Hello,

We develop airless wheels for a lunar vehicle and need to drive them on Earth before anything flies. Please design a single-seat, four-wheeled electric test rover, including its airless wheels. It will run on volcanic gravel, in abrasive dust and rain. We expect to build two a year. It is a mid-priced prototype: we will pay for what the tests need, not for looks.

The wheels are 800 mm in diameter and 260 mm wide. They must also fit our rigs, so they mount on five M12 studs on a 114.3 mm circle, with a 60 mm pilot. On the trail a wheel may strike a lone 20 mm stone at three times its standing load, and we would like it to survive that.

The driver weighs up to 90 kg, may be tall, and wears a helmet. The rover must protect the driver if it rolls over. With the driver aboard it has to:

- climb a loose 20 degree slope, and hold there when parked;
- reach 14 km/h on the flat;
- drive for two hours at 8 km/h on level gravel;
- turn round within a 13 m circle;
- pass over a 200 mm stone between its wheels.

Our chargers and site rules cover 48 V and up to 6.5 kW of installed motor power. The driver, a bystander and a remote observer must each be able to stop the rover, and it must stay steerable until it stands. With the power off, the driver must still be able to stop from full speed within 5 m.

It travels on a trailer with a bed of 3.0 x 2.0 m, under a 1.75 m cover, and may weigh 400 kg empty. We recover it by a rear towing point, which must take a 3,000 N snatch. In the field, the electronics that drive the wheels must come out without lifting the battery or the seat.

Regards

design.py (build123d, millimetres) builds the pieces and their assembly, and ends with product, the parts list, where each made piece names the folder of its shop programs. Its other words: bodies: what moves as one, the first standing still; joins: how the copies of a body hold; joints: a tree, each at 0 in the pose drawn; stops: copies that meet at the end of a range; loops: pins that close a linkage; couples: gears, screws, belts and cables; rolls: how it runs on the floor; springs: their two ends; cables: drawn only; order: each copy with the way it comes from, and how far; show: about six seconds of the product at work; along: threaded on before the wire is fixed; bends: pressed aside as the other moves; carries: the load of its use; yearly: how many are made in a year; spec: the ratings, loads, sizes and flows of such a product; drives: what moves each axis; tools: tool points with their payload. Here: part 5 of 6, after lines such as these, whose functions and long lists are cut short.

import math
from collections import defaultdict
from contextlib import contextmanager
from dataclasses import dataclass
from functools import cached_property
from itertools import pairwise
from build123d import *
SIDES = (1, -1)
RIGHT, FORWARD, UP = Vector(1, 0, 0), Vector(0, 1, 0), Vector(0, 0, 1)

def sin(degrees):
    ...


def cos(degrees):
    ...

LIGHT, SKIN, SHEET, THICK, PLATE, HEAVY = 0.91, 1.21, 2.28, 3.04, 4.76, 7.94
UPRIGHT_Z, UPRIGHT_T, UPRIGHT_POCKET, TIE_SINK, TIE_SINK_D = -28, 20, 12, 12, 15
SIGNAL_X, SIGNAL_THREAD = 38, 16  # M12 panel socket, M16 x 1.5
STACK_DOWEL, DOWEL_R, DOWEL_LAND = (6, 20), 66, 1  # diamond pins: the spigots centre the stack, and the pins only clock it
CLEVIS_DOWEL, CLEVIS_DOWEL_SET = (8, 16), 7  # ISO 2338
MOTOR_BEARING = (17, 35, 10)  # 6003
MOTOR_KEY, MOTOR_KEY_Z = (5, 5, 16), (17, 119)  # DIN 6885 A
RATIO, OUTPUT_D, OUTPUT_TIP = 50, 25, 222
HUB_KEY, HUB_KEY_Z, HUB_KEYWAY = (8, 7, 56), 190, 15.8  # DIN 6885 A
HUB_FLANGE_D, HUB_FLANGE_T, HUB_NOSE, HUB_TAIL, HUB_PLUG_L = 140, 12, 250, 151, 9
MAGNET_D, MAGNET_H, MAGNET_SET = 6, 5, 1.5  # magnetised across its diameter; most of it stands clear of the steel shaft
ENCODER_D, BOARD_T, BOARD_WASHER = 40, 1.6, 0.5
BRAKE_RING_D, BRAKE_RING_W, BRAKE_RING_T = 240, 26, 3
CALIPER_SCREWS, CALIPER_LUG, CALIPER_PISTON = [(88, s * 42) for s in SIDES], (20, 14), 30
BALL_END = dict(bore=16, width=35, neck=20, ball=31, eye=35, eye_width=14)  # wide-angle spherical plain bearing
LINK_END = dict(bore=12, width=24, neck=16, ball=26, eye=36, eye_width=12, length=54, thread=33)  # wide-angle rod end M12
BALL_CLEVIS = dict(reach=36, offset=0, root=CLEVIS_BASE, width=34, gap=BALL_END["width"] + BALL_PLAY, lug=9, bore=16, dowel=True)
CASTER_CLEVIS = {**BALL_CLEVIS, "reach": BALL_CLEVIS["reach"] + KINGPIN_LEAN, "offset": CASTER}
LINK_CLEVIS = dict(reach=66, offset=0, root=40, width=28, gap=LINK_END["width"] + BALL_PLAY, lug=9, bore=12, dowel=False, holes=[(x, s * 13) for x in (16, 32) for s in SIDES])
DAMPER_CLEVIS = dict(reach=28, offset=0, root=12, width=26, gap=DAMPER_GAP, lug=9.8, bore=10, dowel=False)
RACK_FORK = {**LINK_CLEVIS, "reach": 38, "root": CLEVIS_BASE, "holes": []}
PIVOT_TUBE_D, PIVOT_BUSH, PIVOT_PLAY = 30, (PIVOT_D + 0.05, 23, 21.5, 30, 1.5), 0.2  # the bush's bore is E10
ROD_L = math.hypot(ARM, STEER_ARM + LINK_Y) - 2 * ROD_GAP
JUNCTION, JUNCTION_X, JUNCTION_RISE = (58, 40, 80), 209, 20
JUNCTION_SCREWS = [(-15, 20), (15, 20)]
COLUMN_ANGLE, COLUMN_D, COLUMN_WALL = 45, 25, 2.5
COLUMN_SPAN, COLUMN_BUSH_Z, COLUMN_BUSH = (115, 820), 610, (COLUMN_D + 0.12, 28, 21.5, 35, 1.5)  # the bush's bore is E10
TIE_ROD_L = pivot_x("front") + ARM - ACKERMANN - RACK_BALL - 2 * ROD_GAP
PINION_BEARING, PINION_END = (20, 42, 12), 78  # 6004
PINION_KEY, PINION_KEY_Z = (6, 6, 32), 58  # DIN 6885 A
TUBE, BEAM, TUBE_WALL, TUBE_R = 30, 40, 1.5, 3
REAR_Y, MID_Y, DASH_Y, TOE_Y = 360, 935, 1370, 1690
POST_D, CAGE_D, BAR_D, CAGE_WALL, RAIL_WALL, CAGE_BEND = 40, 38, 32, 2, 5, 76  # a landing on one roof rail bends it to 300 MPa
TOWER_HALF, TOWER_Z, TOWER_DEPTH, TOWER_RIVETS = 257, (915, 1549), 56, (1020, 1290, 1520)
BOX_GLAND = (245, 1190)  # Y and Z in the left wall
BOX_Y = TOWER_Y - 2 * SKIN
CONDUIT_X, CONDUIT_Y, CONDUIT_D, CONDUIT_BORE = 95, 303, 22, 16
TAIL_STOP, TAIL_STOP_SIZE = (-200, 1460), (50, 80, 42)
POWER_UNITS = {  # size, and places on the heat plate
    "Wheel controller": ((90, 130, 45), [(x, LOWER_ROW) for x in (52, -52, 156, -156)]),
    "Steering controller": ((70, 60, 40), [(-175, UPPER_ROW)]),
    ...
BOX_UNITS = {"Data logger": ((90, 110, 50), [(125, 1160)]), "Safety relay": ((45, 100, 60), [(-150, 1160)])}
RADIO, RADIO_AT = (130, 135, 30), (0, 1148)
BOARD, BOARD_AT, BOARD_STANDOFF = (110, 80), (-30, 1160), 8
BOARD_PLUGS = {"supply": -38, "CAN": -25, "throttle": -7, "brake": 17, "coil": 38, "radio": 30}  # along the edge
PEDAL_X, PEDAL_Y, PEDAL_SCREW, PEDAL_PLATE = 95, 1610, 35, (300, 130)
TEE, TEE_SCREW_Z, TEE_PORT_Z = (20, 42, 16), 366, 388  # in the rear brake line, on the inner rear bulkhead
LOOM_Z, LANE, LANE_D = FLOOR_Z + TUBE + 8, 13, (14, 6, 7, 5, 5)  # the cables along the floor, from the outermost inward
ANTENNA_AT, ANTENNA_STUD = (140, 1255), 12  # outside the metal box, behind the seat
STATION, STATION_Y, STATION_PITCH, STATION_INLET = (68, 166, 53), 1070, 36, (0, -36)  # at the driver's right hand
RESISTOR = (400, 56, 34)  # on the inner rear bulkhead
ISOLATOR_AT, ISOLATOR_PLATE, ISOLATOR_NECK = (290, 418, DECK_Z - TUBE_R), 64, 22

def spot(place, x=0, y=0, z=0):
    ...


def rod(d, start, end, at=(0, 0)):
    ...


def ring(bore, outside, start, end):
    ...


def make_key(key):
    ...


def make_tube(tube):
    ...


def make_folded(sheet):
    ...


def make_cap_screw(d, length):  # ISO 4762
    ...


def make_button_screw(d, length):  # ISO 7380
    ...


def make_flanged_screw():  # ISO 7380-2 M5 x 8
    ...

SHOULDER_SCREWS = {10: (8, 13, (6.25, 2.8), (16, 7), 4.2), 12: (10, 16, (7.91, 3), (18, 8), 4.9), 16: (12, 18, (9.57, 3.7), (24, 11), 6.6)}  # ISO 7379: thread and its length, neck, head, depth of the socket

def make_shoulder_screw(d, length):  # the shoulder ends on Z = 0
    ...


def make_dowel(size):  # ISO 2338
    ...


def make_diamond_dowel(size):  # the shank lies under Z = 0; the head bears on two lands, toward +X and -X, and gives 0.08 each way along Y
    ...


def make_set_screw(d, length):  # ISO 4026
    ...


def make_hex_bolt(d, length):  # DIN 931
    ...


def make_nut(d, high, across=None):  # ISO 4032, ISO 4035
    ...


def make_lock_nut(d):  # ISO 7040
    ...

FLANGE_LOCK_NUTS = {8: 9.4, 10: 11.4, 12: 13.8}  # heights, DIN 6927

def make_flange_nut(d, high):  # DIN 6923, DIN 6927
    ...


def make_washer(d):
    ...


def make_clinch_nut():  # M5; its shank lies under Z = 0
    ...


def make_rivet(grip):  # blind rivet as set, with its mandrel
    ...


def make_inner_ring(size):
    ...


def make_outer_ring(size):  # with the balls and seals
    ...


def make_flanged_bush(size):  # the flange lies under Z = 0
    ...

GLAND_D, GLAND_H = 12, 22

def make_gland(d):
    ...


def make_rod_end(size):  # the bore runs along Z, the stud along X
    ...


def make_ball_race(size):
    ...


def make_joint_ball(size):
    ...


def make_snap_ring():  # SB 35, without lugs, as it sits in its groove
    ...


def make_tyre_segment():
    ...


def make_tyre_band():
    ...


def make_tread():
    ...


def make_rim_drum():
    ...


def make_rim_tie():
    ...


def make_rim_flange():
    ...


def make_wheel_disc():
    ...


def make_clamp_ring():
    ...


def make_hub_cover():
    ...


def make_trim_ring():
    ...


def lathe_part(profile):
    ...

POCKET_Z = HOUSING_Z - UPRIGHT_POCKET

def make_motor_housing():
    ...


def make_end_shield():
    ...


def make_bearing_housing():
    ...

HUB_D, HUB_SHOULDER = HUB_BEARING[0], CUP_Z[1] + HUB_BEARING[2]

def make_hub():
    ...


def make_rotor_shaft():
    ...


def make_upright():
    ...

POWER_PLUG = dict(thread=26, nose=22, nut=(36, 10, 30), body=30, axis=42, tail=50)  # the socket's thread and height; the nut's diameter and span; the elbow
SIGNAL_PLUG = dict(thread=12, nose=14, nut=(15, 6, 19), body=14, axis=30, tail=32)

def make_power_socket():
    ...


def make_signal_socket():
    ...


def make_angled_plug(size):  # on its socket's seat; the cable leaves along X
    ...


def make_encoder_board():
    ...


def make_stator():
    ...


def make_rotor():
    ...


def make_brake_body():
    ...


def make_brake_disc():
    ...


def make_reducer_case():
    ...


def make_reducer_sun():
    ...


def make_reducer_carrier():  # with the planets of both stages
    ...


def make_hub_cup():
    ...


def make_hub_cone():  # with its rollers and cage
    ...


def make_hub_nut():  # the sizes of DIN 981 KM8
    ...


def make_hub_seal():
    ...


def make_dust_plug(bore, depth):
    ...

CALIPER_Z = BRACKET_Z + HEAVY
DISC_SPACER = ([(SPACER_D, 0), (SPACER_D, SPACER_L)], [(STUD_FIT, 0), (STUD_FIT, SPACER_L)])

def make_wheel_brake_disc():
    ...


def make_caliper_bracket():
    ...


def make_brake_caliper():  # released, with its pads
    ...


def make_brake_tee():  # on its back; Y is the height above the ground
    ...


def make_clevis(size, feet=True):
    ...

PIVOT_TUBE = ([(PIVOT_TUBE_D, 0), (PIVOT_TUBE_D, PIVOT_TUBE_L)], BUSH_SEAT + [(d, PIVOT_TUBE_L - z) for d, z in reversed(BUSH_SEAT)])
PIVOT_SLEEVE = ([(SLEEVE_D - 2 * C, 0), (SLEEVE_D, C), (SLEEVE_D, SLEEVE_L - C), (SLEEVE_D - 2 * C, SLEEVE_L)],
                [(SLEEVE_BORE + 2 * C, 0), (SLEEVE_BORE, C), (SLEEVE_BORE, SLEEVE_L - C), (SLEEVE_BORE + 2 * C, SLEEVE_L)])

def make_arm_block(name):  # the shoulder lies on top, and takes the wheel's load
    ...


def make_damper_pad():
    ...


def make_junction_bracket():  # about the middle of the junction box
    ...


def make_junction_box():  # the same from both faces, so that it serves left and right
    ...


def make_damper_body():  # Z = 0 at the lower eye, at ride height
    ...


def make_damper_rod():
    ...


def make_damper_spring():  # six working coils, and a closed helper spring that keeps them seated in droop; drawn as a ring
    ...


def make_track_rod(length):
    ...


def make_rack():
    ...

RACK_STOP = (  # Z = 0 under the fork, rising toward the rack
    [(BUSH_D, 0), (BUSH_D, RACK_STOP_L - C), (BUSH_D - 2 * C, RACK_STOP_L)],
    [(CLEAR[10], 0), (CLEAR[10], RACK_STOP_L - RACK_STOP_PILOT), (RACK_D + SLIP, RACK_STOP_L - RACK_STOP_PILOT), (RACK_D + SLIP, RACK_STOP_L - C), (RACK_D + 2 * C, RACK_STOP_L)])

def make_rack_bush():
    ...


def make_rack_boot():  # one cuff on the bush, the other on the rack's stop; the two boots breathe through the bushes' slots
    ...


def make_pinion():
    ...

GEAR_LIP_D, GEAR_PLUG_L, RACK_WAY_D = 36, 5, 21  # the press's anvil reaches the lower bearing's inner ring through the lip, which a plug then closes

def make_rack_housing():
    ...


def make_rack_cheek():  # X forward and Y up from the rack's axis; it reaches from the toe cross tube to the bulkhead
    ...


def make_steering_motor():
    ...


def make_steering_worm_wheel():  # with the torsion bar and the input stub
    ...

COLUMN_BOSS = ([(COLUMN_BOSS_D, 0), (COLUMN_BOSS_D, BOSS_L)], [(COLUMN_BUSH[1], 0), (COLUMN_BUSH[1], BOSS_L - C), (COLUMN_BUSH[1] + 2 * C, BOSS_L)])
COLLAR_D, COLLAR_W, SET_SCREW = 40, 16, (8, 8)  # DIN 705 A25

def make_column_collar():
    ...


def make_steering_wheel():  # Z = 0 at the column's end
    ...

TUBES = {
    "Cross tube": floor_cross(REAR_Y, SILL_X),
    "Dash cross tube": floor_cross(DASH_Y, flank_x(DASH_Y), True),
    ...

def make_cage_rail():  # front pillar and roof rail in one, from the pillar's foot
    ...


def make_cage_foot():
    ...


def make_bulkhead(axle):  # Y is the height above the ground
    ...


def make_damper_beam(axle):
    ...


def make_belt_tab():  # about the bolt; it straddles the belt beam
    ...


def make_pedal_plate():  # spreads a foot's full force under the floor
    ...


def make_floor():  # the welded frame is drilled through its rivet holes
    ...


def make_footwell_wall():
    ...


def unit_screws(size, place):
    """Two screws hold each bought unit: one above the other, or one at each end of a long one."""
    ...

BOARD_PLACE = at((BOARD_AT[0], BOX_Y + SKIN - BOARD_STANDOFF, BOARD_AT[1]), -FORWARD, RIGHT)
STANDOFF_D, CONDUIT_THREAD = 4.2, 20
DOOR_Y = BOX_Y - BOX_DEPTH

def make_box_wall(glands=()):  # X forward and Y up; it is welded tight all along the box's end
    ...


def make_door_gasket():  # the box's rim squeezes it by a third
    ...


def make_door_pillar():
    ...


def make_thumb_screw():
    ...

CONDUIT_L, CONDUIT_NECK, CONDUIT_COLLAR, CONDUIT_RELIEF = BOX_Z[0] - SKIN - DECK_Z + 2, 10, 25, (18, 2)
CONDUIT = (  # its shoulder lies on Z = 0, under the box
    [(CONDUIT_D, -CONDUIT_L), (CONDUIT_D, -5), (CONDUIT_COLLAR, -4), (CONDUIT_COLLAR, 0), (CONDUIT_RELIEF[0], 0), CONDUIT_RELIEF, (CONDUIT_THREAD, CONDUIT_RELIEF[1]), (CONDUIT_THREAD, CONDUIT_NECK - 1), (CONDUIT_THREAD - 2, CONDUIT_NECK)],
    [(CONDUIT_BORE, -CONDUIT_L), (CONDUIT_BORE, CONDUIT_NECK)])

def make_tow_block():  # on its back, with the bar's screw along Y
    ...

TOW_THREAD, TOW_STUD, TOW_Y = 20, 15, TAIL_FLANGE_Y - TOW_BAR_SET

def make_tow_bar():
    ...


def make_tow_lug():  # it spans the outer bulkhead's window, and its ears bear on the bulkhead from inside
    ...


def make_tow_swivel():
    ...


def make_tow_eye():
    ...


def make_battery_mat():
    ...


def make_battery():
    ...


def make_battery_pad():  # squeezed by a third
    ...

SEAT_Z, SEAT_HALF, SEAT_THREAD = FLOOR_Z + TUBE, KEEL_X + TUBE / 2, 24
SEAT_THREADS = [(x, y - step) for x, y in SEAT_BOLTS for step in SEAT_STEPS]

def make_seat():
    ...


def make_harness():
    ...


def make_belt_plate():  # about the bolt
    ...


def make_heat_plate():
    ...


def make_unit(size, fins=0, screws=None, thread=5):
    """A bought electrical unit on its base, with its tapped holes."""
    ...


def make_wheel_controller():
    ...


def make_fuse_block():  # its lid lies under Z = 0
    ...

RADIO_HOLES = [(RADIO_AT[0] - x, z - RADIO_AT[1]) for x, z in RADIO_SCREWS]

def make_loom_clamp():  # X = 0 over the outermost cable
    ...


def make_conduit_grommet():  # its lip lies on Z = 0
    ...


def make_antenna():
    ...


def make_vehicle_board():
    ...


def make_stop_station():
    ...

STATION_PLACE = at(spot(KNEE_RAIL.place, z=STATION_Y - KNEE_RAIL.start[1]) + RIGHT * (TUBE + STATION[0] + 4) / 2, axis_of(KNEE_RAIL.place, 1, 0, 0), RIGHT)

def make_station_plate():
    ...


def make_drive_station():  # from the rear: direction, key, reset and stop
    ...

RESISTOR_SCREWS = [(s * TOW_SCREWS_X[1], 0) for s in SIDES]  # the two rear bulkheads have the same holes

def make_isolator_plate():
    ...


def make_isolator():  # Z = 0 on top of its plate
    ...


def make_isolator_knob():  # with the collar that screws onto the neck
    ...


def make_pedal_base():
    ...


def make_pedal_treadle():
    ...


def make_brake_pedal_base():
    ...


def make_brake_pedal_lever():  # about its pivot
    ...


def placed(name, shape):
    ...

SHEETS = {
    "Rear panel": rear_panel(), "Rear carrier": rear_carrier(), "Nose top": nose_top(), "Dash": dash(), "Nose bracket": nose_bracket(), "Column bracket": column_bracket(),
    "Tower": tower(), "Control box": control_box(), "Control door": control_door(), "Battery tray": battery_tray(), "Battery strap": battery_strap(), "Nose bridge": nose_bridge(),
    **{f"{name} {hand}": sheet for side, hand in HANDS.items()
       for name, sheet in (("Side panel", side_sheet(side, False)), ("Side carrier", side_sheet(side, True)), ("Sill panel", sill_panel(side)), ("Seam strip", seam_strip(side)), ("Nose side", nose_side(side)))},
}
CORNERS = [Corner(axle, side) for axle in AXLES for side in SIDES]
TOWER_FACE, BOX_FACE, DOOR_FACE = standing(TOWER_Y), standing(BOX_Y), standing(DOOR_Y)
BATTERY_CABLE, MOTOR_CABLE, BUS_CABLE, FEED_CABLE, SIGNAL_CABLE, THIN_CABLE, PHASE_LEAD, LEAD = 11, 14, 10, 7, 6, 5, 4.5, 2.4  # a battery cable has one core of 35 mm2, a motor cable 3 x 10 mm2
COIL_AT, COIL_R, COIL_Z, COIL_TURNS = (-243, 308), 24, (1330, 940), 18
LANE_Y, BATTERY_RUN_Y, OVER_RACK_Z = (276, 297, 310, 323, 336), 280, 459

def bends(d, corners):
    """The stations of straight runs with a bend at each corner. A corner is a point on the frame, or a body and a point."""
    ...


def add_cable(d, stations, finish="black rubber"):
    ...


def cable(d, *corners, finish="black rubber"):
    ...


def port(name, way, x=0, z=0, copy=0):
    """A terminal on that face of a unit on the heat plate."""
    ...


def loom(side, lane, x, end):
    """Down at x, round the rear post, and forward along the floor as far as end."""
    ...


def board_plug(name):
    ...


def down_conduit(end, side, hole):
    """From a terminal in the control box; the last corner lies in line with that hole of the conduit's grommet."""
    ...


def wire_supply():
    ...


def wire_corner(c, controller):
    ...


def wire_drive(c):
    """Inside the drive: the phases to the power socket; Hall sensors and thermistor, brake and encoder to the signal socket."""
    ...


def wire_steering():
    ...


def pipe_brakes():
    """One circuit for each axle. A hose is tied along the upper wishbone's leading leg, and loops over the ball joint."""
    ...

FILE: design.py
def wire_controls():
    (_, relay_h, relay_depth), [(relay_x, relay_z)] = BOX_UNITS["Safety relay"]
    relay = lambda x, y: Vector(relay_x + x, CONDUIT_Y + y, relay_z - relay_h / 2)
    for terminal, side, hole, end in (
            (board_plug("supply"), -1, 0, port("Converter", -FORWARD, 5, 18)), (relay(12, 14), -1, 1, port("Converter", -FORWARD, -5, -18)),
            (relay(-12, 0), -1, 2, port("Wheel controller", -FORWARD, -17, 20, copy=3)), (board_plug("CAN"), 1, 2, port("Wheel controller", -FORWARD, -17, 20)),
            (board_plug("coil"), 1, 0, port("Contactor", -FORWARD, -20, 18))):
        head, x, y = down_conduit(terminal, side, hole)
        cable(THIN_CABLE, *head, (x, y, end.Z), *([(end.X, y, end.Z)] if abs(end.X - x) > LANE else []), end)
    for name, side, hole in (("throttle", 1, 1), ("brake", -1, 3)):  # each pedal has a cable of its own
        (head, x, y), socket, drop = down_conduit(board_plug(name), 1, hole), PEDAL_Y + 10, CONDUIT_X + side * 10
        cable(THIN_CABLE, *head, (x, y, 560), (drop, LANE_Y[4], 500), *loom(side, 4, drop, socket), (side * (PEDAL_X + 25), socket, LOOM_Z))
    (head, x, y), inlet = down_conduit(relay(12, -14), -1, 3), [spot(STATION_PLACE, *STATION_INLET, z) for z in (-60, SHEET)]
    cable(THIN_CABLE, *head, (x, y, 560), (x, LANE_Y[3], 500), *loom(1, 3, x, DASH_Y)[:2], (inlet[0].X, inlet[0].Y - 50, LOOM_Z), *inlet)
    fall = (COIL_Z[0] - COIL_Z[1]) / COIL_TURNS / 4
    coil = [("frame", Vector(COIL_AT[0] + COIL_R * cos(90 * k), COIL_AT[1] - COIL_R * sin(90 * k), COIL_Z[0] - k * fall), Vector(-sin(90 * k), -cos(90 * k), -2 * fall / math.pi / COIL_R)) for k in range(1, 4 * COIL_TURNS + 2)]
    station = spot(TOWER_FACE, TAIL_STOP[0], TAIL_STOP[1] - TAIL_STOP_SIZE[1] / 2, SKIN + TAIL_STOP_SIZE[2] / 2)
    (_, y, z), side = coil[-1][1], -TOWER_HALF - 30
    tail = bends(THIN_CABLE, [coil[-1][1], (side, y, z - 5), (side, *BOX_GLAND), (relay_x, *BOX_GLAND), (relay_x, BOX_Y - relay_depth, BOX_GLAND[1])])[1:]
    add_cable(THIN_CABLE, [("frame", station, -UP), ("frame", station - UP * 40, -UP), *coil, *tail])
    level = BOARD_T + 3.5
    cable(THIN_CABLE, spot(BOARD_PLACE, BOARD[0] / 2 - 2, 0, level), spot(BOARD_PLACE, BOX_UNITS["Data logger"][1][0][0] - BOX_UNITS["Data logger"][0][0] / 2 - BOARD_AT[0], 0, level))
    cable(THIN_CABLE, spot(BOARD_PLACE, 2 - BOARD[0] / 2, 0, level), spot(BOARD_PLACE, relay_x + BOX_UNITS["Safety relay"][0][0] / 2 - BOARD_AT[0], 0, level))
    start, end = spot(BOARD_PLACE, BOARD_PLUGS["radio"], BOARD[1] / 2 - 2, level), Vector(RADIO_AT[0], DOOR_Y + RADIO[2] / 2, RADIO_AT[1] + RADIO[1] / 2)
    cable(THIN_CABLE, start, start + UP * 60, (end.X, end.Y, start.Z + 60), end)  # the radio's three leads let the door come off by 100 mm
    start, y, z = Vector(relay_x, CONDUIT_Y, relay_z + relay_h / 2), end.Y, RADIO_AT[1]
    cable(THIN_CABLE, start, start + UP * 50, (relay_x, y, start.Z + 50), (relay_x, y, z), (RADIO_AT[0] - RADIO[0] / 2, y, z))
    start = spot(TOWER_FACE, *ANTENNA_AT, ANTENNA_STUD)
    cable(LEAD, start, (start.X, y, start.Z), (start.X, y, z), (RADIO_AT[0] + RADIO[0] / 2, y, z))


wire_supply()
for corner, controller in zip(CORNERS, (2, 3, 0, 1)):
    wire_corner(corner, controller)
    wire_drive(corner)
wire_steering()
wire_controls()
pipe_brakes()


if __name__ == "__main__":
    assembly = Compound(children=[
        *placed("Cross tube", make_tube(TUBES["Cross tube"])),  # Cross tube
        *placed("Dash cross tube", make_tube(TUBES["Dash cross tube"])),  # Dash cross tube
        *placed("Toe cross tube", make_tube(TUBES["Toe cross tube"])),  # Toe cross tube
        *placed("Floor rail", make_tube(TUBES["Floor rail"])),  # Floor rail
        *placed("Keel rail", make_tube(TUBES["Keel rail"])),  # Keel rail
        *placed("Sill rail", make_tube(TUBES["Sill rail"])),  # Sill rail
        *placed("Footwell rail", make_tube(TUBES["Footwell rail"])),  # Footwell rail
        *placed("Bay tube", make_tube(TUBES["Bay tube"])),  # Bay tube
        *placed("Rear stub", make_tube(TUBES["Rear stub"])),  # Rear stub
        *placed("Rear frame post", make_tube(TUBES["Rear frame post"])),  # Rear frame post
        *placed("Front frame post", make_tube(TUBES["Front frame post"])),  # Front frame post
        *placed("Deck beam", make_tube(TUBES["Deck beam"])),  # Deck beam
        *placed("Dash beam", make_tube(TUBES["Dash beam"])),  # Dash beam
        *placed("Front stay", make_tube(TUBES["Front stay"])),  # Front stay
        *placed("Seat rail", make_tube(TUBES["Seat rail"])),  # Seat rail
        *placed("Seat leg", make_tube(TUBES["Seat leg"])),  # Seat leg
        *placed("Knee rail", make_tube(TUBES["Knee rail"])),  # Knee rail
        *placed("Crush sleeve", make_tube(TUBES["Crush sleeve"])),  # Crush sleeve
        *placed("Cage post", make_tube(TUBES["Cage post"])),  # Cage post
        *placed("Cage rear bar", make_tube(TUBES["Cage rear bar"])),  # Cage rear bar
        *placed("Cage roof bar", make_tube(TUBES["Cage roof bar"])),  # Cage roof bar
        *placed("Trailing leg", make_tube(TUBES["Trailing leg"])),  # Trailing leg
        *placed("Leading leg", make_tube(TUBES["Leading leg"])),  # Leading leg
        *placed("Upper trailing leg", make_tube(TUBES["Upper trailing leg"])),  # Upper trailing leg
        *placed("Upper leading leg", make_tube(TUBES["Upper leading leg"])),  # Upper leading leg
        *placed("Steering column", make_tube(TUBES["Steering column"])),  # Steering column
        *placed("Cage rail", make_cage_rail()),  # Cage rail
        *placed("Cage foot", make_cage_foot()),  # Cage foot
        *placed("Rear bulkhead", make_bulkhead("rear")),  # Rear bulkhead
        *placed("Rear damper beam", make_damper_beam("rear")),  # Rear damper beam
        *placed("Front bulkhead", make_bulkhead("front")),  # Front bulkhead
        *placed("Front damper beam", make_damper_beam("front")),  # Front damper beam
        *placed("Rack cheek", make_rack_cheek()),  # Rack cheek
        *placed("Column boss", lathe_part(COLUMN_BOSS)),  # Column boss
        *placed("Station plate", make_station_plate()),  # Station plate
        *placed("Isolator plate", make_isolator_plate()),  # Isolator plate
        *placed("Footwell wall", make_footwell_wall()),  # Footwell wall
        *placed("Rear carrier", make_folded(SHEETS["Rear carrier"])),  # Rear carrier
        *placed("Dash", make_folded(SHEETS["Dash"])),  # Dash
        *placed("Nose bracket", make_folded(SHEETS["Nose bracket"])),  # Nose bracket
        *placed("Nose bridge", make_folded(SHEETS["Nose bridge"])),  # Nose bridge
        *placed("Column bracket", make_folded(SHEETS["Column bracket"])),  # Column bracket
        *placed("Battery tray", make_folded(SHEETS["Battery tray"])),  # Battery tray
        *placed("Battery strap", make_folded(SHEETS["Battery strap"])),  # Battery strap
        *placed("Side carrier right", make_folded(SHEETS["Side carrier right"])),  # Side carrier right
        *placed("Side carrier left", make_folded(SHEETS["Side carrier left"])),  # Side carrier left
        *placed("Sill panel right", make_folded(SHEETS["Sill panel right"])),  # Sill panel right
        *placed("Sill panel left", make_folded(SHEETS["Sill panel left"])),  # Sill panel left
        *placed("Seam strip right", make_folded(SHEETS["Seam strip right"])),  # Seam strip right
        *placed("Seam strip left", make_folded(SHEETS["Seam strip left"])),  # Seam strip left
        *placed("Rear panel", make_folded(SHEETS["Rear panel"])),  # Rear panel
        *placed("Side panel right", make_folded(SHEETS["Side panel right"])),  # Side panel right
        *placed("Side panel left", make_folded(SHEETS["Side panel left"])),  # Side panel left
        *placed("Nose top", make_folded(SHEETS["Nose top"])),  # Nose top
        *placed("Nose side right", make_folded(SHEETS["Nose side right"])),  # Nose side right
        *placed("Nose side left", make_folded(SHEETS["Nose side left"])),  # Nose side left
        *placed("Tower", make_folded(SHEETS["Tower"])),  # Tower
        *placed("Control box", make_folded(SHEETS["Control box"])),  # Control box
        *placed("Control door", make_folded(SHEETS["Control door"])),  # Control door
        *placed("Box wall right", make_box_wall()),  # Box wall right
        *placed("Box wall left", make_box_wall([BOX_GLAND])),  # Box wall left
        *placed("Door gasket", make_door_gasket()),  # Door gasket
        *placed("Floor", make_floor()),  # Floor
        *placed("Pedal plate", make_pedal_plate()),  # Pedal plate
        *placed("Battery pad", make_battery_pad()),  # Battery pad
        *placed("Loom clamp", make_loom_clamp()),  # Loom clamp
        *placed("Heat plate", make_heat_plate()),  # Heat plate
        *placed("Battery mat", make_battery_mat()),  # Battery mat
        *placed("Door pillar", make_door_pillar()),  # Door pillar
        *placed("Conduit", lathe_part(CONDUIT)),  # Conduit
        *placed("Tow block", make_tow_block()),  # Tow block
        *placed("Tow bar", make_tow_bar()),  # Tow bar
        *placed("Tyre segment", make_tyre_segment()),  # Tyre segment
        *placed("Tyre band", make_tyre_band()),  # Tyre band
        *placed("Tread", make_tread()),  # Tread
        *placed("Rim drum", make_rim_drum()),  # Rim drum
        *placed("Rim tie", make_rim_tie()),  # Rim tie
        *placed("Rim flange", make_rim_flange()),  # Rim flange
        *placed("Wheel disc", make_wheel_disc()),  # Wheel disc
        *placed("Clamp ring", make_clamp_ring()),  # Clamp ring
        *placed("Hub cover", make_hub_cover()),  # Hub cover
        *placed("Trim ring", make_trim_ring()),  # Trim ring
        *placed("Motor housing", make_motor_housing()),  # Motor housing
        *placed("End shield", make_end_shield()),  # End shield
        *placed("Bearing housing", make_bearing_housing()),  # Bearing housing
        *placed("Hub", make_hub()),  # Hub
        *placed("Rotor shaft", make_rotor_shaft()),  # Rotor shaft
        *placed("Upright", make_upright()),  # Upright
        *placed("Encoder board", make_encoder_board()),  # Encoder board
        *placed("Vehicle board", make_vehicle_board()),  # Vehicle board
        *placed("Ball clevis", make_clevis(BALL_CLEVIS)),  # Ball clevis
        *placed("Caster clevis", make_clevis(CASTER_CLEVIS)),  # Caster clevis
        *placed("Link clevis", make_clevis(LINK_CLEVIS)),  # Link clevis
        *placed("Damper clevis", make_clevis(DAMPER_CLEVIS)),  # Damper clevis
        *placed("Rack fork", make_clevis(RACK_FORK, feet=False)),  # Rack fork
        *placed("Pivot tube", lathe_part(PIVOT_TUBE)),  # Pivot tube
        *placed("Pivot sleeve", lathe_part(PIVOT_SLEEVE)),  # Pivot sleeve
        *placed("Arm block", make_arm_block("Arm block")),  # Arm block
        *placed("Caster block", make_arm_block("Caster block")),  # Caster block
        *placed("Damper pad", make_damper_pad()),  # Damper pad
        *placed("Junction bracket", make_junction_bracket()),  # Junction bracket
        *placed("Track rod", make_track_rod(ROD_L)),  # Track rod
        *placed("Tie rod", make_track_rod(TIE_ROD_L)),  # Tie rod
        *placed("Rack", make_rack()),  # Rack
        *placed("Pinion", make_pinion()),  # Pinion
        *placed("Rack housing", make_rack_housing()),  # Rack housing
        *placed("Rack bush", make_rack_bush()),  # Rack bush
        *placed("Rack stop", lathe_part(RACK_STOP)),  # Rack stop
        *placed("Front brace right", make_tube(TUBES["Front brace right"])),  # Front brace right
        *placed("Front brace left", make_tube(TUBES["Front brace left"])),  # Front brace left
        *placed("Belt beam", make_tube(TUBES["Belt beam"])),  # Belt beam
        *placed("Belt tab", make_belt_tab()),  # Belt tab
        *placed("Tow lug", make_tow_lug()),  # Tow lug
        *placed("Wheel brake disc", make_wheel_brake_disc()),  # Wheel brake disc
        *placed("Disc spacer", lathe_part(DISC_SPACER)),  # Disc spacer
        *placed("Caliper bracket", make_caliper_bracket()),  # Caliper bracket
        *placed("Brake caliper", make_brake_caliper()),  # Brake caliper
        *placed("Brake tee", make_brake_tee()),  # Brake tee
        *placed("Motor stator", make_stator()),  # Motor stator
        *placed("Motor rotor", make_rotor()),  # Motor rotor
        *placed("Reducer case", make_reducer_case()),  # Reducer case
        *placed("Reducer sun", make_reducer_sun()),  # Reducer sun
        *placed("Reducer carrier", make_reducer_carrier()),  # Reducer carrier
        *placed("Front holding brake", make_brake_body()),  # Front holding brake
        *placed("Front holding disc", make_brake_disc()),  # Front holding disc
        *placed("Rear holding brake", make_brake_body()),  # Rear holding brake
        *placed("Rear holding disc", make_brake_disc()),  # Rear holding disc
        *placed("Motor bearing inner ring", make_inner_ring(MOTOR_BEARING)),  # Motor bearing inner ring
        *placed("Motor bearing outer ring", make_outer_ring(MOTOR_BEARING)),  # Motor bearing outer ring
        *placed("Pinion bearing inner ring", make_inner_ring(PINION_BEARING)),  # Pinion bearing inner ring
        *placed("Pinion bearing outer ring", make_outer_ring(PINION_BEARING)),  # Pinion bearing outer ring
        *placed("Hub bearing cup", make_hub_cup()),  # Hub bearing cup
        *placed("Hub bearing cone", make_hub_cone()),  # Hub bearing cone
        *placed("Hub nut", make_hub_nut()),  # Hub nut
        *placed("Hub seal", make_hub_seal()),  # Hub seal
        *placed("Dust plug", make_dust_plug(HUB_D, HUB_PLUG_L)),  # Dust plug
        *placed("Gear plug", make_dust_plug(GEAR_LIP_D, GEAR_PLUG_L)),  # Gear plug
        *placed("Motor key", make_key(MOTOR_KEY)),  # Motor key
        *placed("Pinion key", make_key(PINION_KEY)),  # Pinion key
        *placed("Hub key", make_key(HUB_KEY)),  # Hub key
        *placed("Encoder magnet", rod(MAGNET_D, 0, MAGNET_H)),  # Encoder magnet
        *placed("Board washer", ring(3.2, 7, 0, BOARD_WASHER)),  # Board washer
        *placed("Standoff", ring(3, STANDOFF_D, 0, BOARD_STANDOFF)),  # Standoff
        *placed("Signal gland", make_gland(GLAND_D)),  # Signal gland
        *placed("Gland nut", make_nut(GLAND_D, 6)),  # Gland nut
        *placed("Power socket", make_power_socket()),  # Power socket
        *placed("Power plug", make_angled_plug(POWER_PLUG)),  # Power plug
        *placed("Signal socket", make_signal_socket()),  # Signal socket
        *placed("Signal plug", make_angled_plug(SIGNAL_PLUG)),  # Signal plug
        *placed("Ball joint", make_ball_race(BALL_END)),  # Ball joint
        *placed("Ball joint ball", make_joint_ball(BALL_END)),  # Ball joint ball
        *placed("Snap ring", make_snap_ring()),  # Snap ring
        *placed("Link joint", make_rod_end(LINK_END)),  # Link joint
        *placed("Link joint ball", make_joint_ball(LINK_END)),  # Link joint ball
        *placed("Pivot bush", make_flanged_bush(PIVOT_BUSH)),  # Pivot bush
        *placed("Column bush", make_flanged_bush(COLUMN_BUSH)),  # Column bush
        *placed("Column collar", make_column_collar()),  # Column collar
        *placed("Set screw M8x8", make_set_screw(*SET_SCREW)),  # Set screw M8x8

        *placed("Dowel 6x20", make_diamond_dowel(STACK_DOWEL)),  # Dowel 6x20
        *placed("Dowel 8x16", make_dowel(CLEVIS_DOWEL)),  # Dowel 8x16
        *placed("Rack boot", make_rack_boot()),  # Rack boot
        *placed("Damper body", make_damper_body()),  # Damper body
        *placed("Damper rod", make_damper_rod()),  # Damper rod
        *placed("Damper spring", make_damper_spring()),  # Damper spring
        *placed("Junction box", make_junction_box()),  # Junction box
        *placed("Steering motor", make_steering_motor()),  # Steering motor
        *placed("Steering worm wheel", make_steering_worm_wheel()),  # Steering worm wheel
        *placed("Steering wheel", make_steering_wheel()),  # Steering wheel
        *placed("Harness", make_harness()),  # Harness
        *placed("Belt plate", make_belt_plate()),  # Belt plate
        *placed("Seat", make_seat()),  # Seat
        *placed("Battery", make_battery()),  # Battery
        *placed("Isolator", make_isolator()),  # Isolator
        *placed("Isolator knob", make_isolator_knob()),  # Isolator knob
        *placed("Brake resistor", make_unit(RESISTOR, screws=RESISTOR_SCREWS, thread=8)),  # Brake resistor
        *placed("Wheel controller", make_wheel_controller()),  # Wheel controller
        *placed("Steering controller", make_unit(POWER_UNITS["Steering controller"][0], fins=5)),  # Steering controller
        *placed("Converter", make_unit(POWER_UNITS["Converter"][0], fins=5)),  # Converter
        *placed("Fuse block", make_fuse_block()),  # Fuse block
        *placed("Contactor", make_unit(POWER_UNITS["Contactor"][0])),  # Contactor
        *placed("Data logger", make_unit(BOX_UNITS["Data logger"][0])),  # Data logger
        *placed("Safety relay", make_unit(BOX_UNITS["Safety relay"][0])),  # Safety relay
        *placed("Radio", make_unit(RADIO, screws=RADIO_HOLES, thread=4)),  # Radio
        *placed("Stop station", make_stop_station()),  # Stop station
        *placed("Drive station", make_drive_station()),  # Drive station
        *placed("Pedal base", make_pedal_base()),  # Pedal base
        *placed("Pedal treadle", make_pedal_treadle()),  # Pedal treadle
        *placed("Brake pedal base", make_brake_pedal_base()),  # Brake pedal base
        *placed("Brake pedal lever", make_brake_pedal_lever()),  # Brake pedal lever
        *placed("Thumb screw", make_thumb_screw()),  # Thumb screw
        *placed("Conduit nut", make_nut(CONDUIT_THREAD, 6, 24)),  # Conduit nut
        *placed("Clinch nut", make_clinch_nut()),  # Clinch nut
        *placed("Cap screw M5x16", make_cap_screw(5, 16)),  # Cap screw M5x16
        *placed("Conduit grommet", make_conduit_grommet()),  # Conduit grommet
        *placed("Antenna", make_antenna()),  # Antenna
        *placed("Tow eye", make_tow_eye()),  # Tow eye
        *placed("Tow swivel", make_tow_swivel()),  # Tow swivel
        *placed("Long rivet", make_rivet(THICK + TUBE_WALL)),  # Long rivet
        *placed("Side rivet", make_rivet(LIGHT + SKIN)),  # Side rivet
        *placed("Tower rivet", make_rivet(SKIN + CAGE_WALL + 0.2)),  # Tower rivet
        *placed("Cap screw M3x8", make_cap_screw(3, 8)),  # Cap screw M3x8
        *placed("Cap screw M4x50", make_cap_screw(4, 50)),  # Cap screw M4x50
        *placed("Cap screw M5x10", make_cap_screw(5, 10)),  # Cap screw M5x10
        *placed("Cap screw M5x12", make_cap_screw(5, 12)),  # Cap screw M5x12
        *placed("Cap screw M5x45", make_cap_screw(5, 45)),  # Cap screw M5x45
        *placed("Cap screw M6x12", make_cap_screw(6, 12)),  # Cap screw M6x12
        *placed("Cap screw M6x18", make_cap_screw(6, 18)),  # Cap screw M6x18
        *placed("Cap screw M6x35", make_cap_screw(6, 35)),  # Cap screw M6x35
        *placed("Cap screw M6x50", make_cap_screw(6, 50)),  # Cap screw M6x50
        *placed("Cap screw M8x16", make_cap_screw(8, 16)),  # Cap screw M8x16
        *placed("Cap screw M8x20", make_cap_screw(8, 20)),  # Cap screw M8x20
        *placed("Cap screw M8x25", make_cap_screw(8, 25)),  # Cap screw M8x25
        *placed("Cap screw M8x45", make_cap_screw(8, 45)),  # Cap screw M8x45
        *placed("Cap screw M8x50", make_cap_screw(8, 50)),  # Cap screw M8x50
        *placed("Cap screw M8x60", make_cap_screw(8, 60)),  # Cap screw M8x60
        *placed("Cap screw M8x180", make_cap_screw(8, 180)),  # Cap screw M8x180
        *placed("Cap screw M8x200", make_cap_screw(8, 200)),  # Cap screw M8x200
        *placed("Cap screw M10x35", make_cap_screw(10, 35)),  # Cap screw M10x35
        *placed("Cap screw M12x30", make_cap_screw(12, 30)),  # Cap screw M12x30
        *placed("Cap screw M12x50", make_cap_screw(12, 50)),  # Cap screw M12x50
        *placed("Button screw M4x8", make_button_screw(4, 8)),  # Button screw M4x8
        *placed("Button screw M5x6", make_button_screw(5, 6)),  # Button screw M5x6
        *placed("Button screw M6x16", make_button_screw(6, 16)),  # Button screw M6x16
        *placed("Flanged screw M5x8", make_flanged_screw()),  # Flanged screw M5x8
        *placed("Shoulder screw 10x30", make_shoulder_screw(10, 30)),  # Shoulder screw 10x30
        *placed("Shoulder screw 10x40", make_shoulder_screw(10, 40)),  # Shoulder screw 10x40
        *placed("Shoulder screw 12x40", make_shoulder_screw(12, 40)),  # Shoulder screw 12x40
        *placed("Shoulder screw 16x50", make_shoulder_screw(16, 50)),  # Shoulder screw 16x50
        *placed("Bolt M12x240", make_hex_bolt(12, 240)),  # Bolt M12x240
        *placed("Lock nut M6", make_lock_nut(6)),  # Lock nut M6
        *placed("Lock nut M8", make_lock_nut(8)),  # Lock nut M8
        *placed("Lock nut M12", make_lock_nut(12)),  # Lock nut M12
        *placed("Flange lock nut M8", make_flange_nut(8, FLANGE_LOCK_NUTS[8])),  # Flange lock nut M8
        *placed("Flange lock nut M10", make_flange_nut(10, FLANGE_LOCK_NUTS[10])),  # Flange lock nut M10
        *placed("Flange lock nut M12", make_flange_nut(12, FLANGE_LOCK_NUTS[12])),  # Flange lock nut M12
        *placed("Jam nut M12", make_nut(12, 6)),  # Jam nut M12
        *placed("Wheel nut", make_flange_nut(12, 12)),  # Wheel nut
        *placed("Washer M8", make_washer(8)),  # Washer M8
        *placed("Washer M12", make_washer(12)),  # Washer M12
    ])


# ---------------------------------------------------------------- The product

S355, S235, C45, CRMO, SS303 = "structural steel S355", "mild steel S235", "steel C45", "alloy steel 42CrMo4", "stainless steel 303"
AL5052, AL6061, AL7075, BRONZE = "aluminium 5052-H32", "aluminium 6061-T6", "aluminium 7075-T6", "phosphor bronze"
BLACK, WHITE, ANODISED, BRIGHT = "#16181d paint", "white paint", "black anodised aluminium", "aluminium"
PITCH = {3: 0.5, 4: 0.7, 5: 0.8, 6: 1, 8: 1.25, 10: 1.5, 12: 1.75, 16: 2}
MOTOR = "frameless brushless motor 115 x 25, 48 V 1.5 kW, 4.5 N m rated, 15 N m peak, 5300 rpm, Hall sensors and thermistor"
REDUCER = f"planetary gearbox kit 146 x 47, two stages, {RATIO}:1, 400 N m peak"
FRONT_BRAKE, REAR_BRAKE = [f"spring-applied holding brake, size 06, sprung for {torque} N m, 24 V 20 W, bore 14, with flange and two release screws" for torque in (4.5, 2.5)]
TAPER_BEARING = "taper roller bearing 32008, 40 x 68 x 19"
BALL_JOINT, LINK_JOINT = "wide-angle spherical plain bearing 16 x 35 x 14, ball 35 wide, PTFE-lined", "wide-angle rod end, male M12, ball 24 wide, PTFE-lined"
DAMPER = "coil-over damper 210 x 50, spaced to 41 of stroke, lined eye bushes, bump rubber, threaded seat, main spring 180 N/mm and helper spring"
SERVO = "power steering servo motor 48 V 400 W, reversible worm gear 20:1, hollow shaft 20, with torque and angle sensor"
PEDAL = "floor pedal with return spring and two independent Hall sensors, 5 V, IP67"
PEDAL_BOX = "floor brake pedal 4:1 with return spring, tandem master cylinder 15.9, reservoir, rear pressure reducer and two independent Hall sensors, 5 V, IP67"
HARNESS = "four-point harness, webbing 50, with rotary buckle and sewn-in steel end plates"
TOW_EYE = "swivel load ring M10, 400 kg in any direction, safety factor 4, zinc-plated"


def made(material, finish):
    return {"material": material, "finish": finish}


def thread(d, start, end, pitch=None, male=False):
    return {"male": male, "d": d, "pitch": pitch or PITCH[d], "from": list(start), "to": list(end)}


def stud_thread(size):
    return thread(size["bore"], (size["length"] - size["thread"], 0, 0), (size["length"], 0, 0), male=True)


def unit(name, finish, grams, *threads, **more):
    return {"bought": name, "finish": finish, "grams": grams, **({"threads": list(threads)} if threads else {}), **more}


def coupling(plug, male=False):
    return thread(plug["thread"], (0, 0, plug["nut"][1] - 2 * male), (0, 0, plug["nose"]), 1, male)


def shoulder_screw(d, length, grams):
    thread_d, thread_l, (_, neck_l), *_ = SHOULDER_SCREWS[d]
    return unit(f"shoulder screw {d} x {length}, M{thread_d}, ISO 7379, 12.9", "blackened steel", grams, thread(thread_d, (0, 0, -neck_l), (0, 0, -thread_l), male=True), material="alloy steel 12.9")


def flange_lock_nut(d, grams):
    return unit(f"all-metal flange lock nut M{d}, class 10, zinc plated, DIN 6927", "zinc steel", grams, thread(d, (0, 0, 0), (0, 0, FLANGE_LOCK_NUTS[d])))


def rivet(length, finish):
    return unit(f"blind rivet ISO 15983 4.8 x {length}, stainless steel A2", finish, 2.2, material="stainless steel 304", set=True)


def cased(name, size, grams):
    return unit(name, BLACK, grams, *[thread(5, (*p, 0), (*p, 10)) for p in unit_screws(size, (0, 0))])


SOLE_THREADS = [thread(5, (0, s * PEDAL_SCREW, 0), (0, s * PEDAL_SCREW, 10)) for s in SIDES]
PIECES = {
    "Cross tube": made(S355, BLACK),
    "Dash cross tube": made(S355, BLACK),
    "Toe cross tube": made(S355, BLACK),
    "Floor rail": made(S355, BLACK),
    "Keel rail": made(S355, BLACK),
    "Sill rail": made(S355, BLACK),
    "Footwell rail": made(S355, BLACK),
    "Bay tube": made(S355, BLACK),
    "Rear stub": made(S355, BLACK),
    "Rear frame post": made(S355, BLACK),
    "Front frame post": made(S355, BLACK),
    "Deck beam": made(S355, BLACK),
    "Dash beam": made(S355, BLACK),
    "Front stay": made(S355, BLACK),
    "Seat rail": made(S355, BLACK),
    "Seat leg": made(S355, BLACK),
    "Knee rail": made(S355, BLACK),
    "Crush sleeve": made(S355, BLACK),
    "Cage post": made(S355, BLACK),
    "Cage rear bar": made(S355, BLACK),
    "Cage roof bar": made(S355, BLACK),
    "Trailing leg": made(S355, BLACK),
    "Leading leg": made(S355, BLACK),
    "Upper trailing leg": made(S355, BLACK),
    "Upper leading leg": made(S355, BLACK),
    "Steering column": made(S355, "blackened steel"),
    "Cage rail": made(S355, BLACK),
    "Cage foot": made(S355, BLACK),
    "Rear bulkhead": made(S355, BLACK),
    "Rear damper beam": made(S355, BLACK),
    "Front bulkhead": made(S355, BLACK),
    "Front damper beam": made(S355, BLACK),
    "Rack cheek": made(S355, BLACK),
    "Column boss": made(S355, BLACK),
    "Station plate": made(S235, BLACK),
    "Isolator plate": made(S235, BLACK),
    "Footwell wall": made(S235, BLACK),
    "Rear carrier": made(S235, BLACK),
    "Dash": made(S235, BLACK),
    "Nose bracket": made(S235, BLACK),
    "Nose bridge": made(S235, BLACK),
    "Column bracket": made(S235, BLACK),
    "Battery tray": made(S235, BLACK),
    "Battery strap": made(S235, BLACK),
    "Side carrier right": made(S235, BLACK),
    "Side carrier left": made(S235, BLACK),
    "Sill panel right": made(S235, BLACK),
    "Sill panel left": made(S235, BLACK),
    "Seam strip right": made(S235, BLACK),
    "Seam strip left": made(S235, BLACK),
    "Rear panel": made(AL5052, BLACK),
    "Side panel right": made(AL5052, BLACK),
    "Side panel left": made(AL5052, BLACK),
    "Nose top": made(AL5052, BLACK),
    "Nose side right": made(AL5052, BLACK),
    "Nose side left": made(AL5052, BLACK),
    "Tower": made(AL5052, BLACK),
    "Control box": made(AL5052, WHITE),
    "Control door": made(AL5052, WHITE),
    "Box wall right": made(AL5052, WHITE),
    "Box wall left": made(AL5052, WHITE),
    "Door gasket": made("foam", "black rubber"),
    "Floor": made(AL5052, BLACK),
    "Pedal plate": made(AL5052, BLACK),
    "Battery pad": made("foam", "black rubber"),
    "Loom clamp": made("PETG", "black plastic"),
    "Heat plate": made(AL5052, BLACK),
    "Battery mat": made("rubber EPDM", "black rubber"),
    "Door pillar": made(AL6061, BRIGHT),
    "Conduit": {**made(AL6061, BRIGHT), "threads": [thread(CONDUIT_THREAD, (0, 0, CONDUIT_RELIEF[1]), (0, 0, CONDUIT_NECK), 1.5, male=True)]},
    "Tow block": made(AL7075, BRIGHT),
    "Tow bar": made(S355, "zinc steel"),
    "Tyre segment": made("ASA", "#1670c8 plastic"),
    "Tyre band": made("PC", "#2c8cd8 plastic"),
    "Tread": made("rubber EPDM", "#3ca0e0 plastic"),
    "Rim drum": made(AL5052, BRIGHT),
    "Rim tie": made(AL6061, BRIGHT),
    "Rim flange": made(AL5052, BLACK),
    "Wheel disc": made(AL5052, BRIGHT),
    "Clamp ring": made(AL6061, BLACK),
    "Hub cover": made(AL5052, WHITE),
    "Trim ring": made(AL5052, BLACK),
    "Motor housing": made(AL6061, ANODISED),
    "End shield": made(AL6061, ANODISED),
    "Bearing housing": made(AL7075, ANODISED),
    "Hub": made(CRMO, "steel"),
    "Rotor shaft": made(C45, "steel"),
    "Upright": made(AL7075, BRIGHT),
    "Encoder board": made("FR4", "green plastic"),
    "Vehicle board": made("FR4", "green plastic"),
    "Ball clevis": made(AL7075, BRIGHT),
    "Caster clevis": made(AL7075, BRIGHT),
    "Link clevis": made(AL7075, BRIGHT),
    "Damper clevis": made(AL7075, BRIGHT),
    "Rack fork": made(C45, "zinc steel"),
    "Pivot tube": made(S355, BLACK),
    "Pivot sleeve": made(SS303, "stainless steel"),
    "Arm block": made(S355, BLACK),
    "Caster block": made(S355, BLACK),
    "Damper pad": made(S355, BLACK),
    "Junction bracket": made(S355, BLACK),
    "Track rod": made(AL7075, ANODISED),
    "Tie rod": made(AL7075, ANODISED),
    "Rack": made(C45, "steel"),
    "Pinion": made(CRMO, "steel"),
    "Rack housing": made(AL6061, ANODISED),
    "Rack bush": made(BRONZE, "bronze"),
    "Rack stop": made(SS303, "stainless steel"),
    "Front brace right": made(S355, BLACK),
    "Front brace left": made(S355, BLACK),
    "Belt beam": made(S355, BLACK),
    "Belt tab": made(S355, BLACK),
    "Tow lug": made(S355, BLACK),
    "Wheel brake disc": made("stainless steel 420", "stainless steel"),
    "Disc spacer": made(AL7075, BRIGHT),
    "Caliper bracket": made(AL6061, ANODISED),
    "Brake caliper": unit(f"floating hydraulic disc brake caliper, piston {CALIPER_PISTON}, sintered pads, for a disc {BRAKE_RING_D} x {BRAKE_RING_T}", ANODISED, 550,
                          *[thread(8, (*p, CALIPER_Z), (*p, CALIPER_Z + CALIPER_LUG[1])) for p in CALIPER_SCREWS]),
    "Brake tee": unit("brake line tee, 3 x M10 x 1, aluminium, with unions", BRIGHT, 50, thread(5, (0, TEE_SCREW_Z, 0), (0, TEE_SCREW_Z, TEE[2]))),
    "Motor stator": unit(MOTOR, "steel", 1330),
    "Motor rotor": unit(MOTOR, "steel", 370),
    "Reducer case": unit(REDUCER, "blackened steel", 2400),
    "Reducer sun": unit(REDUCER, "steel", 100),
    "Reducer carrier": unit(REDUCER, "steel", 1700),
    "Front holding brake": unit(FRONT_BRAKE, "zinc steel", 1080),
    "Front holding disc": unit(FRONT_BRAKE, "steel", 80),
    "Rear holding brake": unit(REAR_BRAKE, "zinc steel", 1080),
    "Rear holding disc": unit(REAR_BRAKE, "steel", 80),
    "Motor bearing inner ring": {"bought": "BEARING 6003"},
    "Motor bearing outer ring": {"bought": "BEARING 6003"},
    "Pinion bearing inner ring": {"bought": "BEARING 6004"},
    "Pinion bearing outer ring": {"bought": "BEARING 6004"},
    "Hub bearing cup": unit(TAPER_BEARING, "steel", 89),
    "Hub bearing cone": unit(TAPER_BEARING, "steel", 181),
    "Hub nut": unit("shaft lock nut KM8, M40 x 1.5, with nylon insert", "steel", 85, thread(40, (0, 0, 0), (0, 0, 9), 1.5)),
    "Hub seal": unit("rotary shaft seal 50 x 72 x 8, type AS, nbr", "black rubber", 37, material="rubber NBR"),
    "Dust plug": unit("push-in dust plug 40, LDPE", "black plastic", 5, material="LDPE"),
    "Gear plug": unit("push-in dust plug 36, LDPE", "black plastic", 3.5, material="LDPE"),
    "Motor key": unit("parallel key DIN6885 A 5 x 5 x 16, steel C45", "steel", 3),
    "Pinion key": unit("parallel key DIN6885 A 6 x 6 x 32, steel C45", "steel", 9),
    "Hub key": unit("parallel key DIN6885 A 8 x 7 x 56, steel C45", "steel", 24),
    "Encoder magnet": {"bought": "MAGNET 6x5"},
    "Board washer": {"bought": "NYLON M3"},
    "Standoff": {"bought": "STANDOFF M3x8"},
    "Signal gland": {"bought": "GLAND M12"},
    "Gland nut": {"bought": "ISO4035 M12x1.5"},
    "Power socket": unit("flange socket M26, keyed, 3 poles 80 A, IP67", "nickel", 60, coupling(POWER_PLUG, male=True)),
    "Power plug": unit("angled plug M26 with coupling nut, keyed, 3 poles 80 A, IP67", "nickel", 150, coupling(POWER_PLUG)),
    "Signal socket": unit("panel socket M12, A-coded, 12 poles, IP67", "nickel", 20, coupling(SIGNAL_PLUG, male=True), thread(SIGNAL_THREAD, (0, 0, 0), (0, 0, UPRIGHT_Z - POCKET_Z), 1.5, male=True)),
    "Signal plug": unit("angled plug M12 with coupling nut, A-coded, 12 poles, IP67", "black plastic", 20, coupling(SIGNAL_PLUG)),
    "Ball joint": unit(BALL_JOINT, "steel", 28),
    "Ball joint ball": unit(BALL_JOINT, "steel", 81),
    "Snap ring": unit("snap ring SB 35 for a bore, spring steel", "blackened steel", 2.6, material="spring steel", flexible=True),
    "Link joint": unit(LINK_JOINT, "zinc steel", 79, stud_thread(LINK_END)),
    "Link joint ball": unit(LINK_JOINT, "steel", 52),
    "Pivot bush": unit("polymer plain bearing with collar, 20 x 23 x 21.5", "dark grey plastic", 3.8, material="acetal (POM)"),
    "Column bush": unit("polymer plain bearing with collar, 25 x 28 x 21.5", "dark grey plastic", 4.6, material="acetal (POM)"),
    "Column collar": unit("shaft collar DIN 705 A25, 25 x 40 x 16", "blackened steel", 92, thread(8, (COLUMN_D / 2, 0, 0), (COLLAR_D / 2, 0, 0))),
    "Set screw M8x8": {"bought": "ISO4026 M8x8"},
    "Dowel 6x20": unit("diamond locating pin 6 x 20, shank 6 m6 x 10, head 5.97, hardened steel", "steel", 3.7),
    "Dowel 8x16": {"bought": "ISO2338 8x16"},
    "Rack boot": unit("bellows boot 32 x 52, 30 to 140 long, CR, with two ear clips", "black rubber", 55, material="rubber CR"),
    "Damper body": unit(DAMPER, ANODISED, 250),
    "Damper rod": unit(DAMPER, BRIGHT, 180),
    "Damper spring": unit(DAMPER, BLACK, 740),
    "Junction box": unit("die-cast junction box 58 x 80 x 40, IP66, with terminals and four cable glands", BRIGHT, 260, *[thread(5, (*p, 0), (*p, JUNCTION[1])) for p in JUNCTION_SCREWS]),
    "Steering motor": unit(SERVO, BLACK, 2700),
    "Steering worm wheel": unit(SERVO, "steel", 400),
    "Steering wheel": unit("steering wheel 300, three spokes, with boss for a 25 column", "black rubber", 950),
    "Harness": unit(HARNESS, "black fabric", 1200, material="fabric"),
    "Belt plate": unit(HARNESS, "zinc steel", 65, material=C45),
    "Seat": unit("padded glass-fibre bucket seat with head wings and slots for a harness", "black fabric", 8000, *[thread(8, (*p, SEAT_Z), (*p, SEAT_Z + SEAT_THREAD)) for p in SEAT_THREADS]),
    "Battery": unit("LiFePO4 battery pack 48 V 100 Ah, sealed to IP67, with protection board, thermistors, 200 A fuse, 50 A charging socket and two recessed grips", BLACK, 45000),
    "Isolator": unit("battery isolator 48 V 250 A, lockable, sealed to IP67", "black plastic", 190, thread(ISOLATOR_NECK, (0, 0, -THICK), (0, 0, 12), 1, male=True)),
    "Isolator knob": unit("knob with fixing collar M22 for the isolator", "black plastic", 60, thread(ISOLATOR_NECK, (0, 0, 0), (0, 0, 14), 1)),
    "Brake resistor": unit("brake resistor with chopper and thermal cut-out, 48 V, 0.5 ohm, 600 W, 6 kW for 30 s, sealed to IP67", BRIGHT, 1600, *[thread(8, (*p, 0), (*p, 16)) for p in RESISTOR_SCREWS]),
    "Wheel controller": unit("brushless motor controller 48 V 60 A, 120 A peak, CAN, encoder input, safe torque off, and a brake output with a 24 V supply of its own, sealed to IP67", BLACK, 650),
    "Steering controller": cased("power steering controller 48 V 12 A, 25 A peak, CAN, torque and angle inputs, safe torque off, sealed to IP67", POWER_UNITS["Steering controller"][0], 220),
    "Converter": cased("DC-DC converter 48 V to 12 V 5 A and 24 V 5 A, sealed to IP67", POWER_UNITS["Converter"][0], 280),
    "Fuse block": cased("fuse block 58 V 200 A with minus bar, one 125 A and four 50 A fuses, a second input for one 20 A and one 5 A fuse, through-panel lid, sealed to IP67", POWER_UNITS["Fuse block"][0], 450),
    "Contactor": cased("contactor 48 V 250 A with precharge resistor, coil 12 V 0.3 A, sealed to IP67", POWER_UNITS["Contactor"][0], 430),
    "Data logger": cased("CAN data logger with inertial sensor, 12 V 6 W", BOX_UNITS["Data logger"][0], 400),
    "Safety relay": cased("two-channel safety relay 12 V with monitored reset, three contacts 6 A and one that opens 3 s later", BOX_UNITS["Safety relay"][0], 210),
    "Radio": unit("telemetry radio with remote stop, 12 V 5 W", BLACK, 450, *[thread(4, (*p, 0), (*p, 10)) for p in RADIO_HOLES]),
    "Stop station": cased("emergency stop station, 30 mm head, twist release, 2 NC", TAIL_STOP_SIZE, 140),
    "Drive station": cased("control station with emergency stop 2 NC, reset button, key switch and forward-off-reverse selector, IP66", STATION, 450),
    "Pedal base": unit(PEDAL, "black plastic", 420, *SOLE_THREADS),
    "Pedal treadle": unit(PEDAL, "black rubber", 180),
    "Brake pedal base": unit(PEDAL_BOX, ANODISED, 1150, *SOLE_THREADS),
    "Brake pedal lever": unit(PEDAL_BOX, BRIGHT, 200),
    "Thumb screw": unit("knurled thumb screw M6 x 10, head 20", "black plastic", 6, thread(6, (0, 0, 0), (0, 0, -10), male=True)),
    "Conduit nut": unit("conduit lock nut M20 x 1.5, nickel-plated brass", "nickel", 6, thread(CONDUIT_THREAD, (0, 0, 0.5), (0, 0, 6), 1.5)),
    "Clinch nut": {"bought": "CLINCH M5"},
    "Cap screw M5x16": {"bought": "ISO4762 M5x16", "finish": "zinc steel"},
    "Conduit grommet": unit("four-hole cable grommet for a bore of 16, 4 x 5, NBR", "black rubber", 2, material="rubber NBR"),
    "Antenna": unit("puck antenna 868 MHz, 50 x 16, M12 stud, IP67", "black plastic", 45, thread(12, (0, 0, 0), (0, 0, -ANTENNA_STUD), male=True)),
    "Tow eye": unit(TOW_EYE, "zinc steel", 100),
    "Tow swivel": unit(TOW_EYE, "zinc steel", 70, thread(10, (0, 0, 0), (0, 0, -TOW_STUD), male=True)),
    "Long rivet": rivet(10, "stainless steel"),
    "Side rivet": rivet(8, "stainless steel"),
    "Tower rivet": rivet(8, "blackened steel"),
    "Cap screw M3x8": {"bought": "ISO4762 M3x8", "finish": "zinc steel"},
    "Cap screw M4x50": {"bought": "ISO4762 M4x50", "finish": "zinc steel"},
    "Cap screw M5x10": {"bought": "ISO4762 M5x10", "finish": "zinc steel"},
    "Cap screw M5x12": {"bought": "ISO4762 M5x12", "finish": "zinc steel"},
    "Cap screw M5x45": {"bought": "ISO4762 M5x45", "finish": "zinc steel"},
    "Cap screw M6x12": {"bought": "ISO4762 M6x12", "finish": "zinc steel"},
    "Cap screw M6x18": {"bought": "ISO4762 M6x18", "finish": "zinc steel"},
    "Cap screw M6x35": {"bought": "ISO4762 M6x35", "finish": "zinc steel"},
    "Cap screw M6x50": {"bought": "ISO4762 M6x50", "finish": "zinc steel"},
    "Cap screw M8x16": {"bought": "ISO4762 M8x16", "finish": "zinc steel"},
    "Cap screw M8x20": {"bought": "ISO4762 M8x20", "finish": "zinc steel"},
    "Cap screw M8x25": {"bought": "ISO4762 M8x25", "finish": "zinc steel"},
    "Cap screw M8x45": {"bought": "ISO4762 M8x45", "finish": "zinc steel"},
    "Cap screw M8x50": {"bought": "ISO4762 M8x50", "finish": "zinc steel"},
    "Cap screw M8x60": {"bought": "ISO4762 M8x60", "finish": "zinc steel"},
    "Cap screw M8x180": {"bought": "ISO4762 M8x180", "finish": "zinc steel"},
    "Cap screw M8x200": {"bought": "ISO4762 M8x200", "finish": "zinc steel"},
    "Cap screw M10x35": {"bought": "ISO4762 M10x35", "finish": "zinc steel"},
    "Cap screw M12x30": {"bought": "ISO4762 M12x30", "finish": "zinc steel"},
    "Cap screw M12x50": {"bought": "ISO4762 M12x50", "finish": "zinc steel"},
    "Button screw M4x8": {"bought": "ISO7380 M4x8", "finish": "stainless steel"},
    "Button screw M5x6": {"bought": "ISO7380 M5x6", "finish": "stainless steel"},
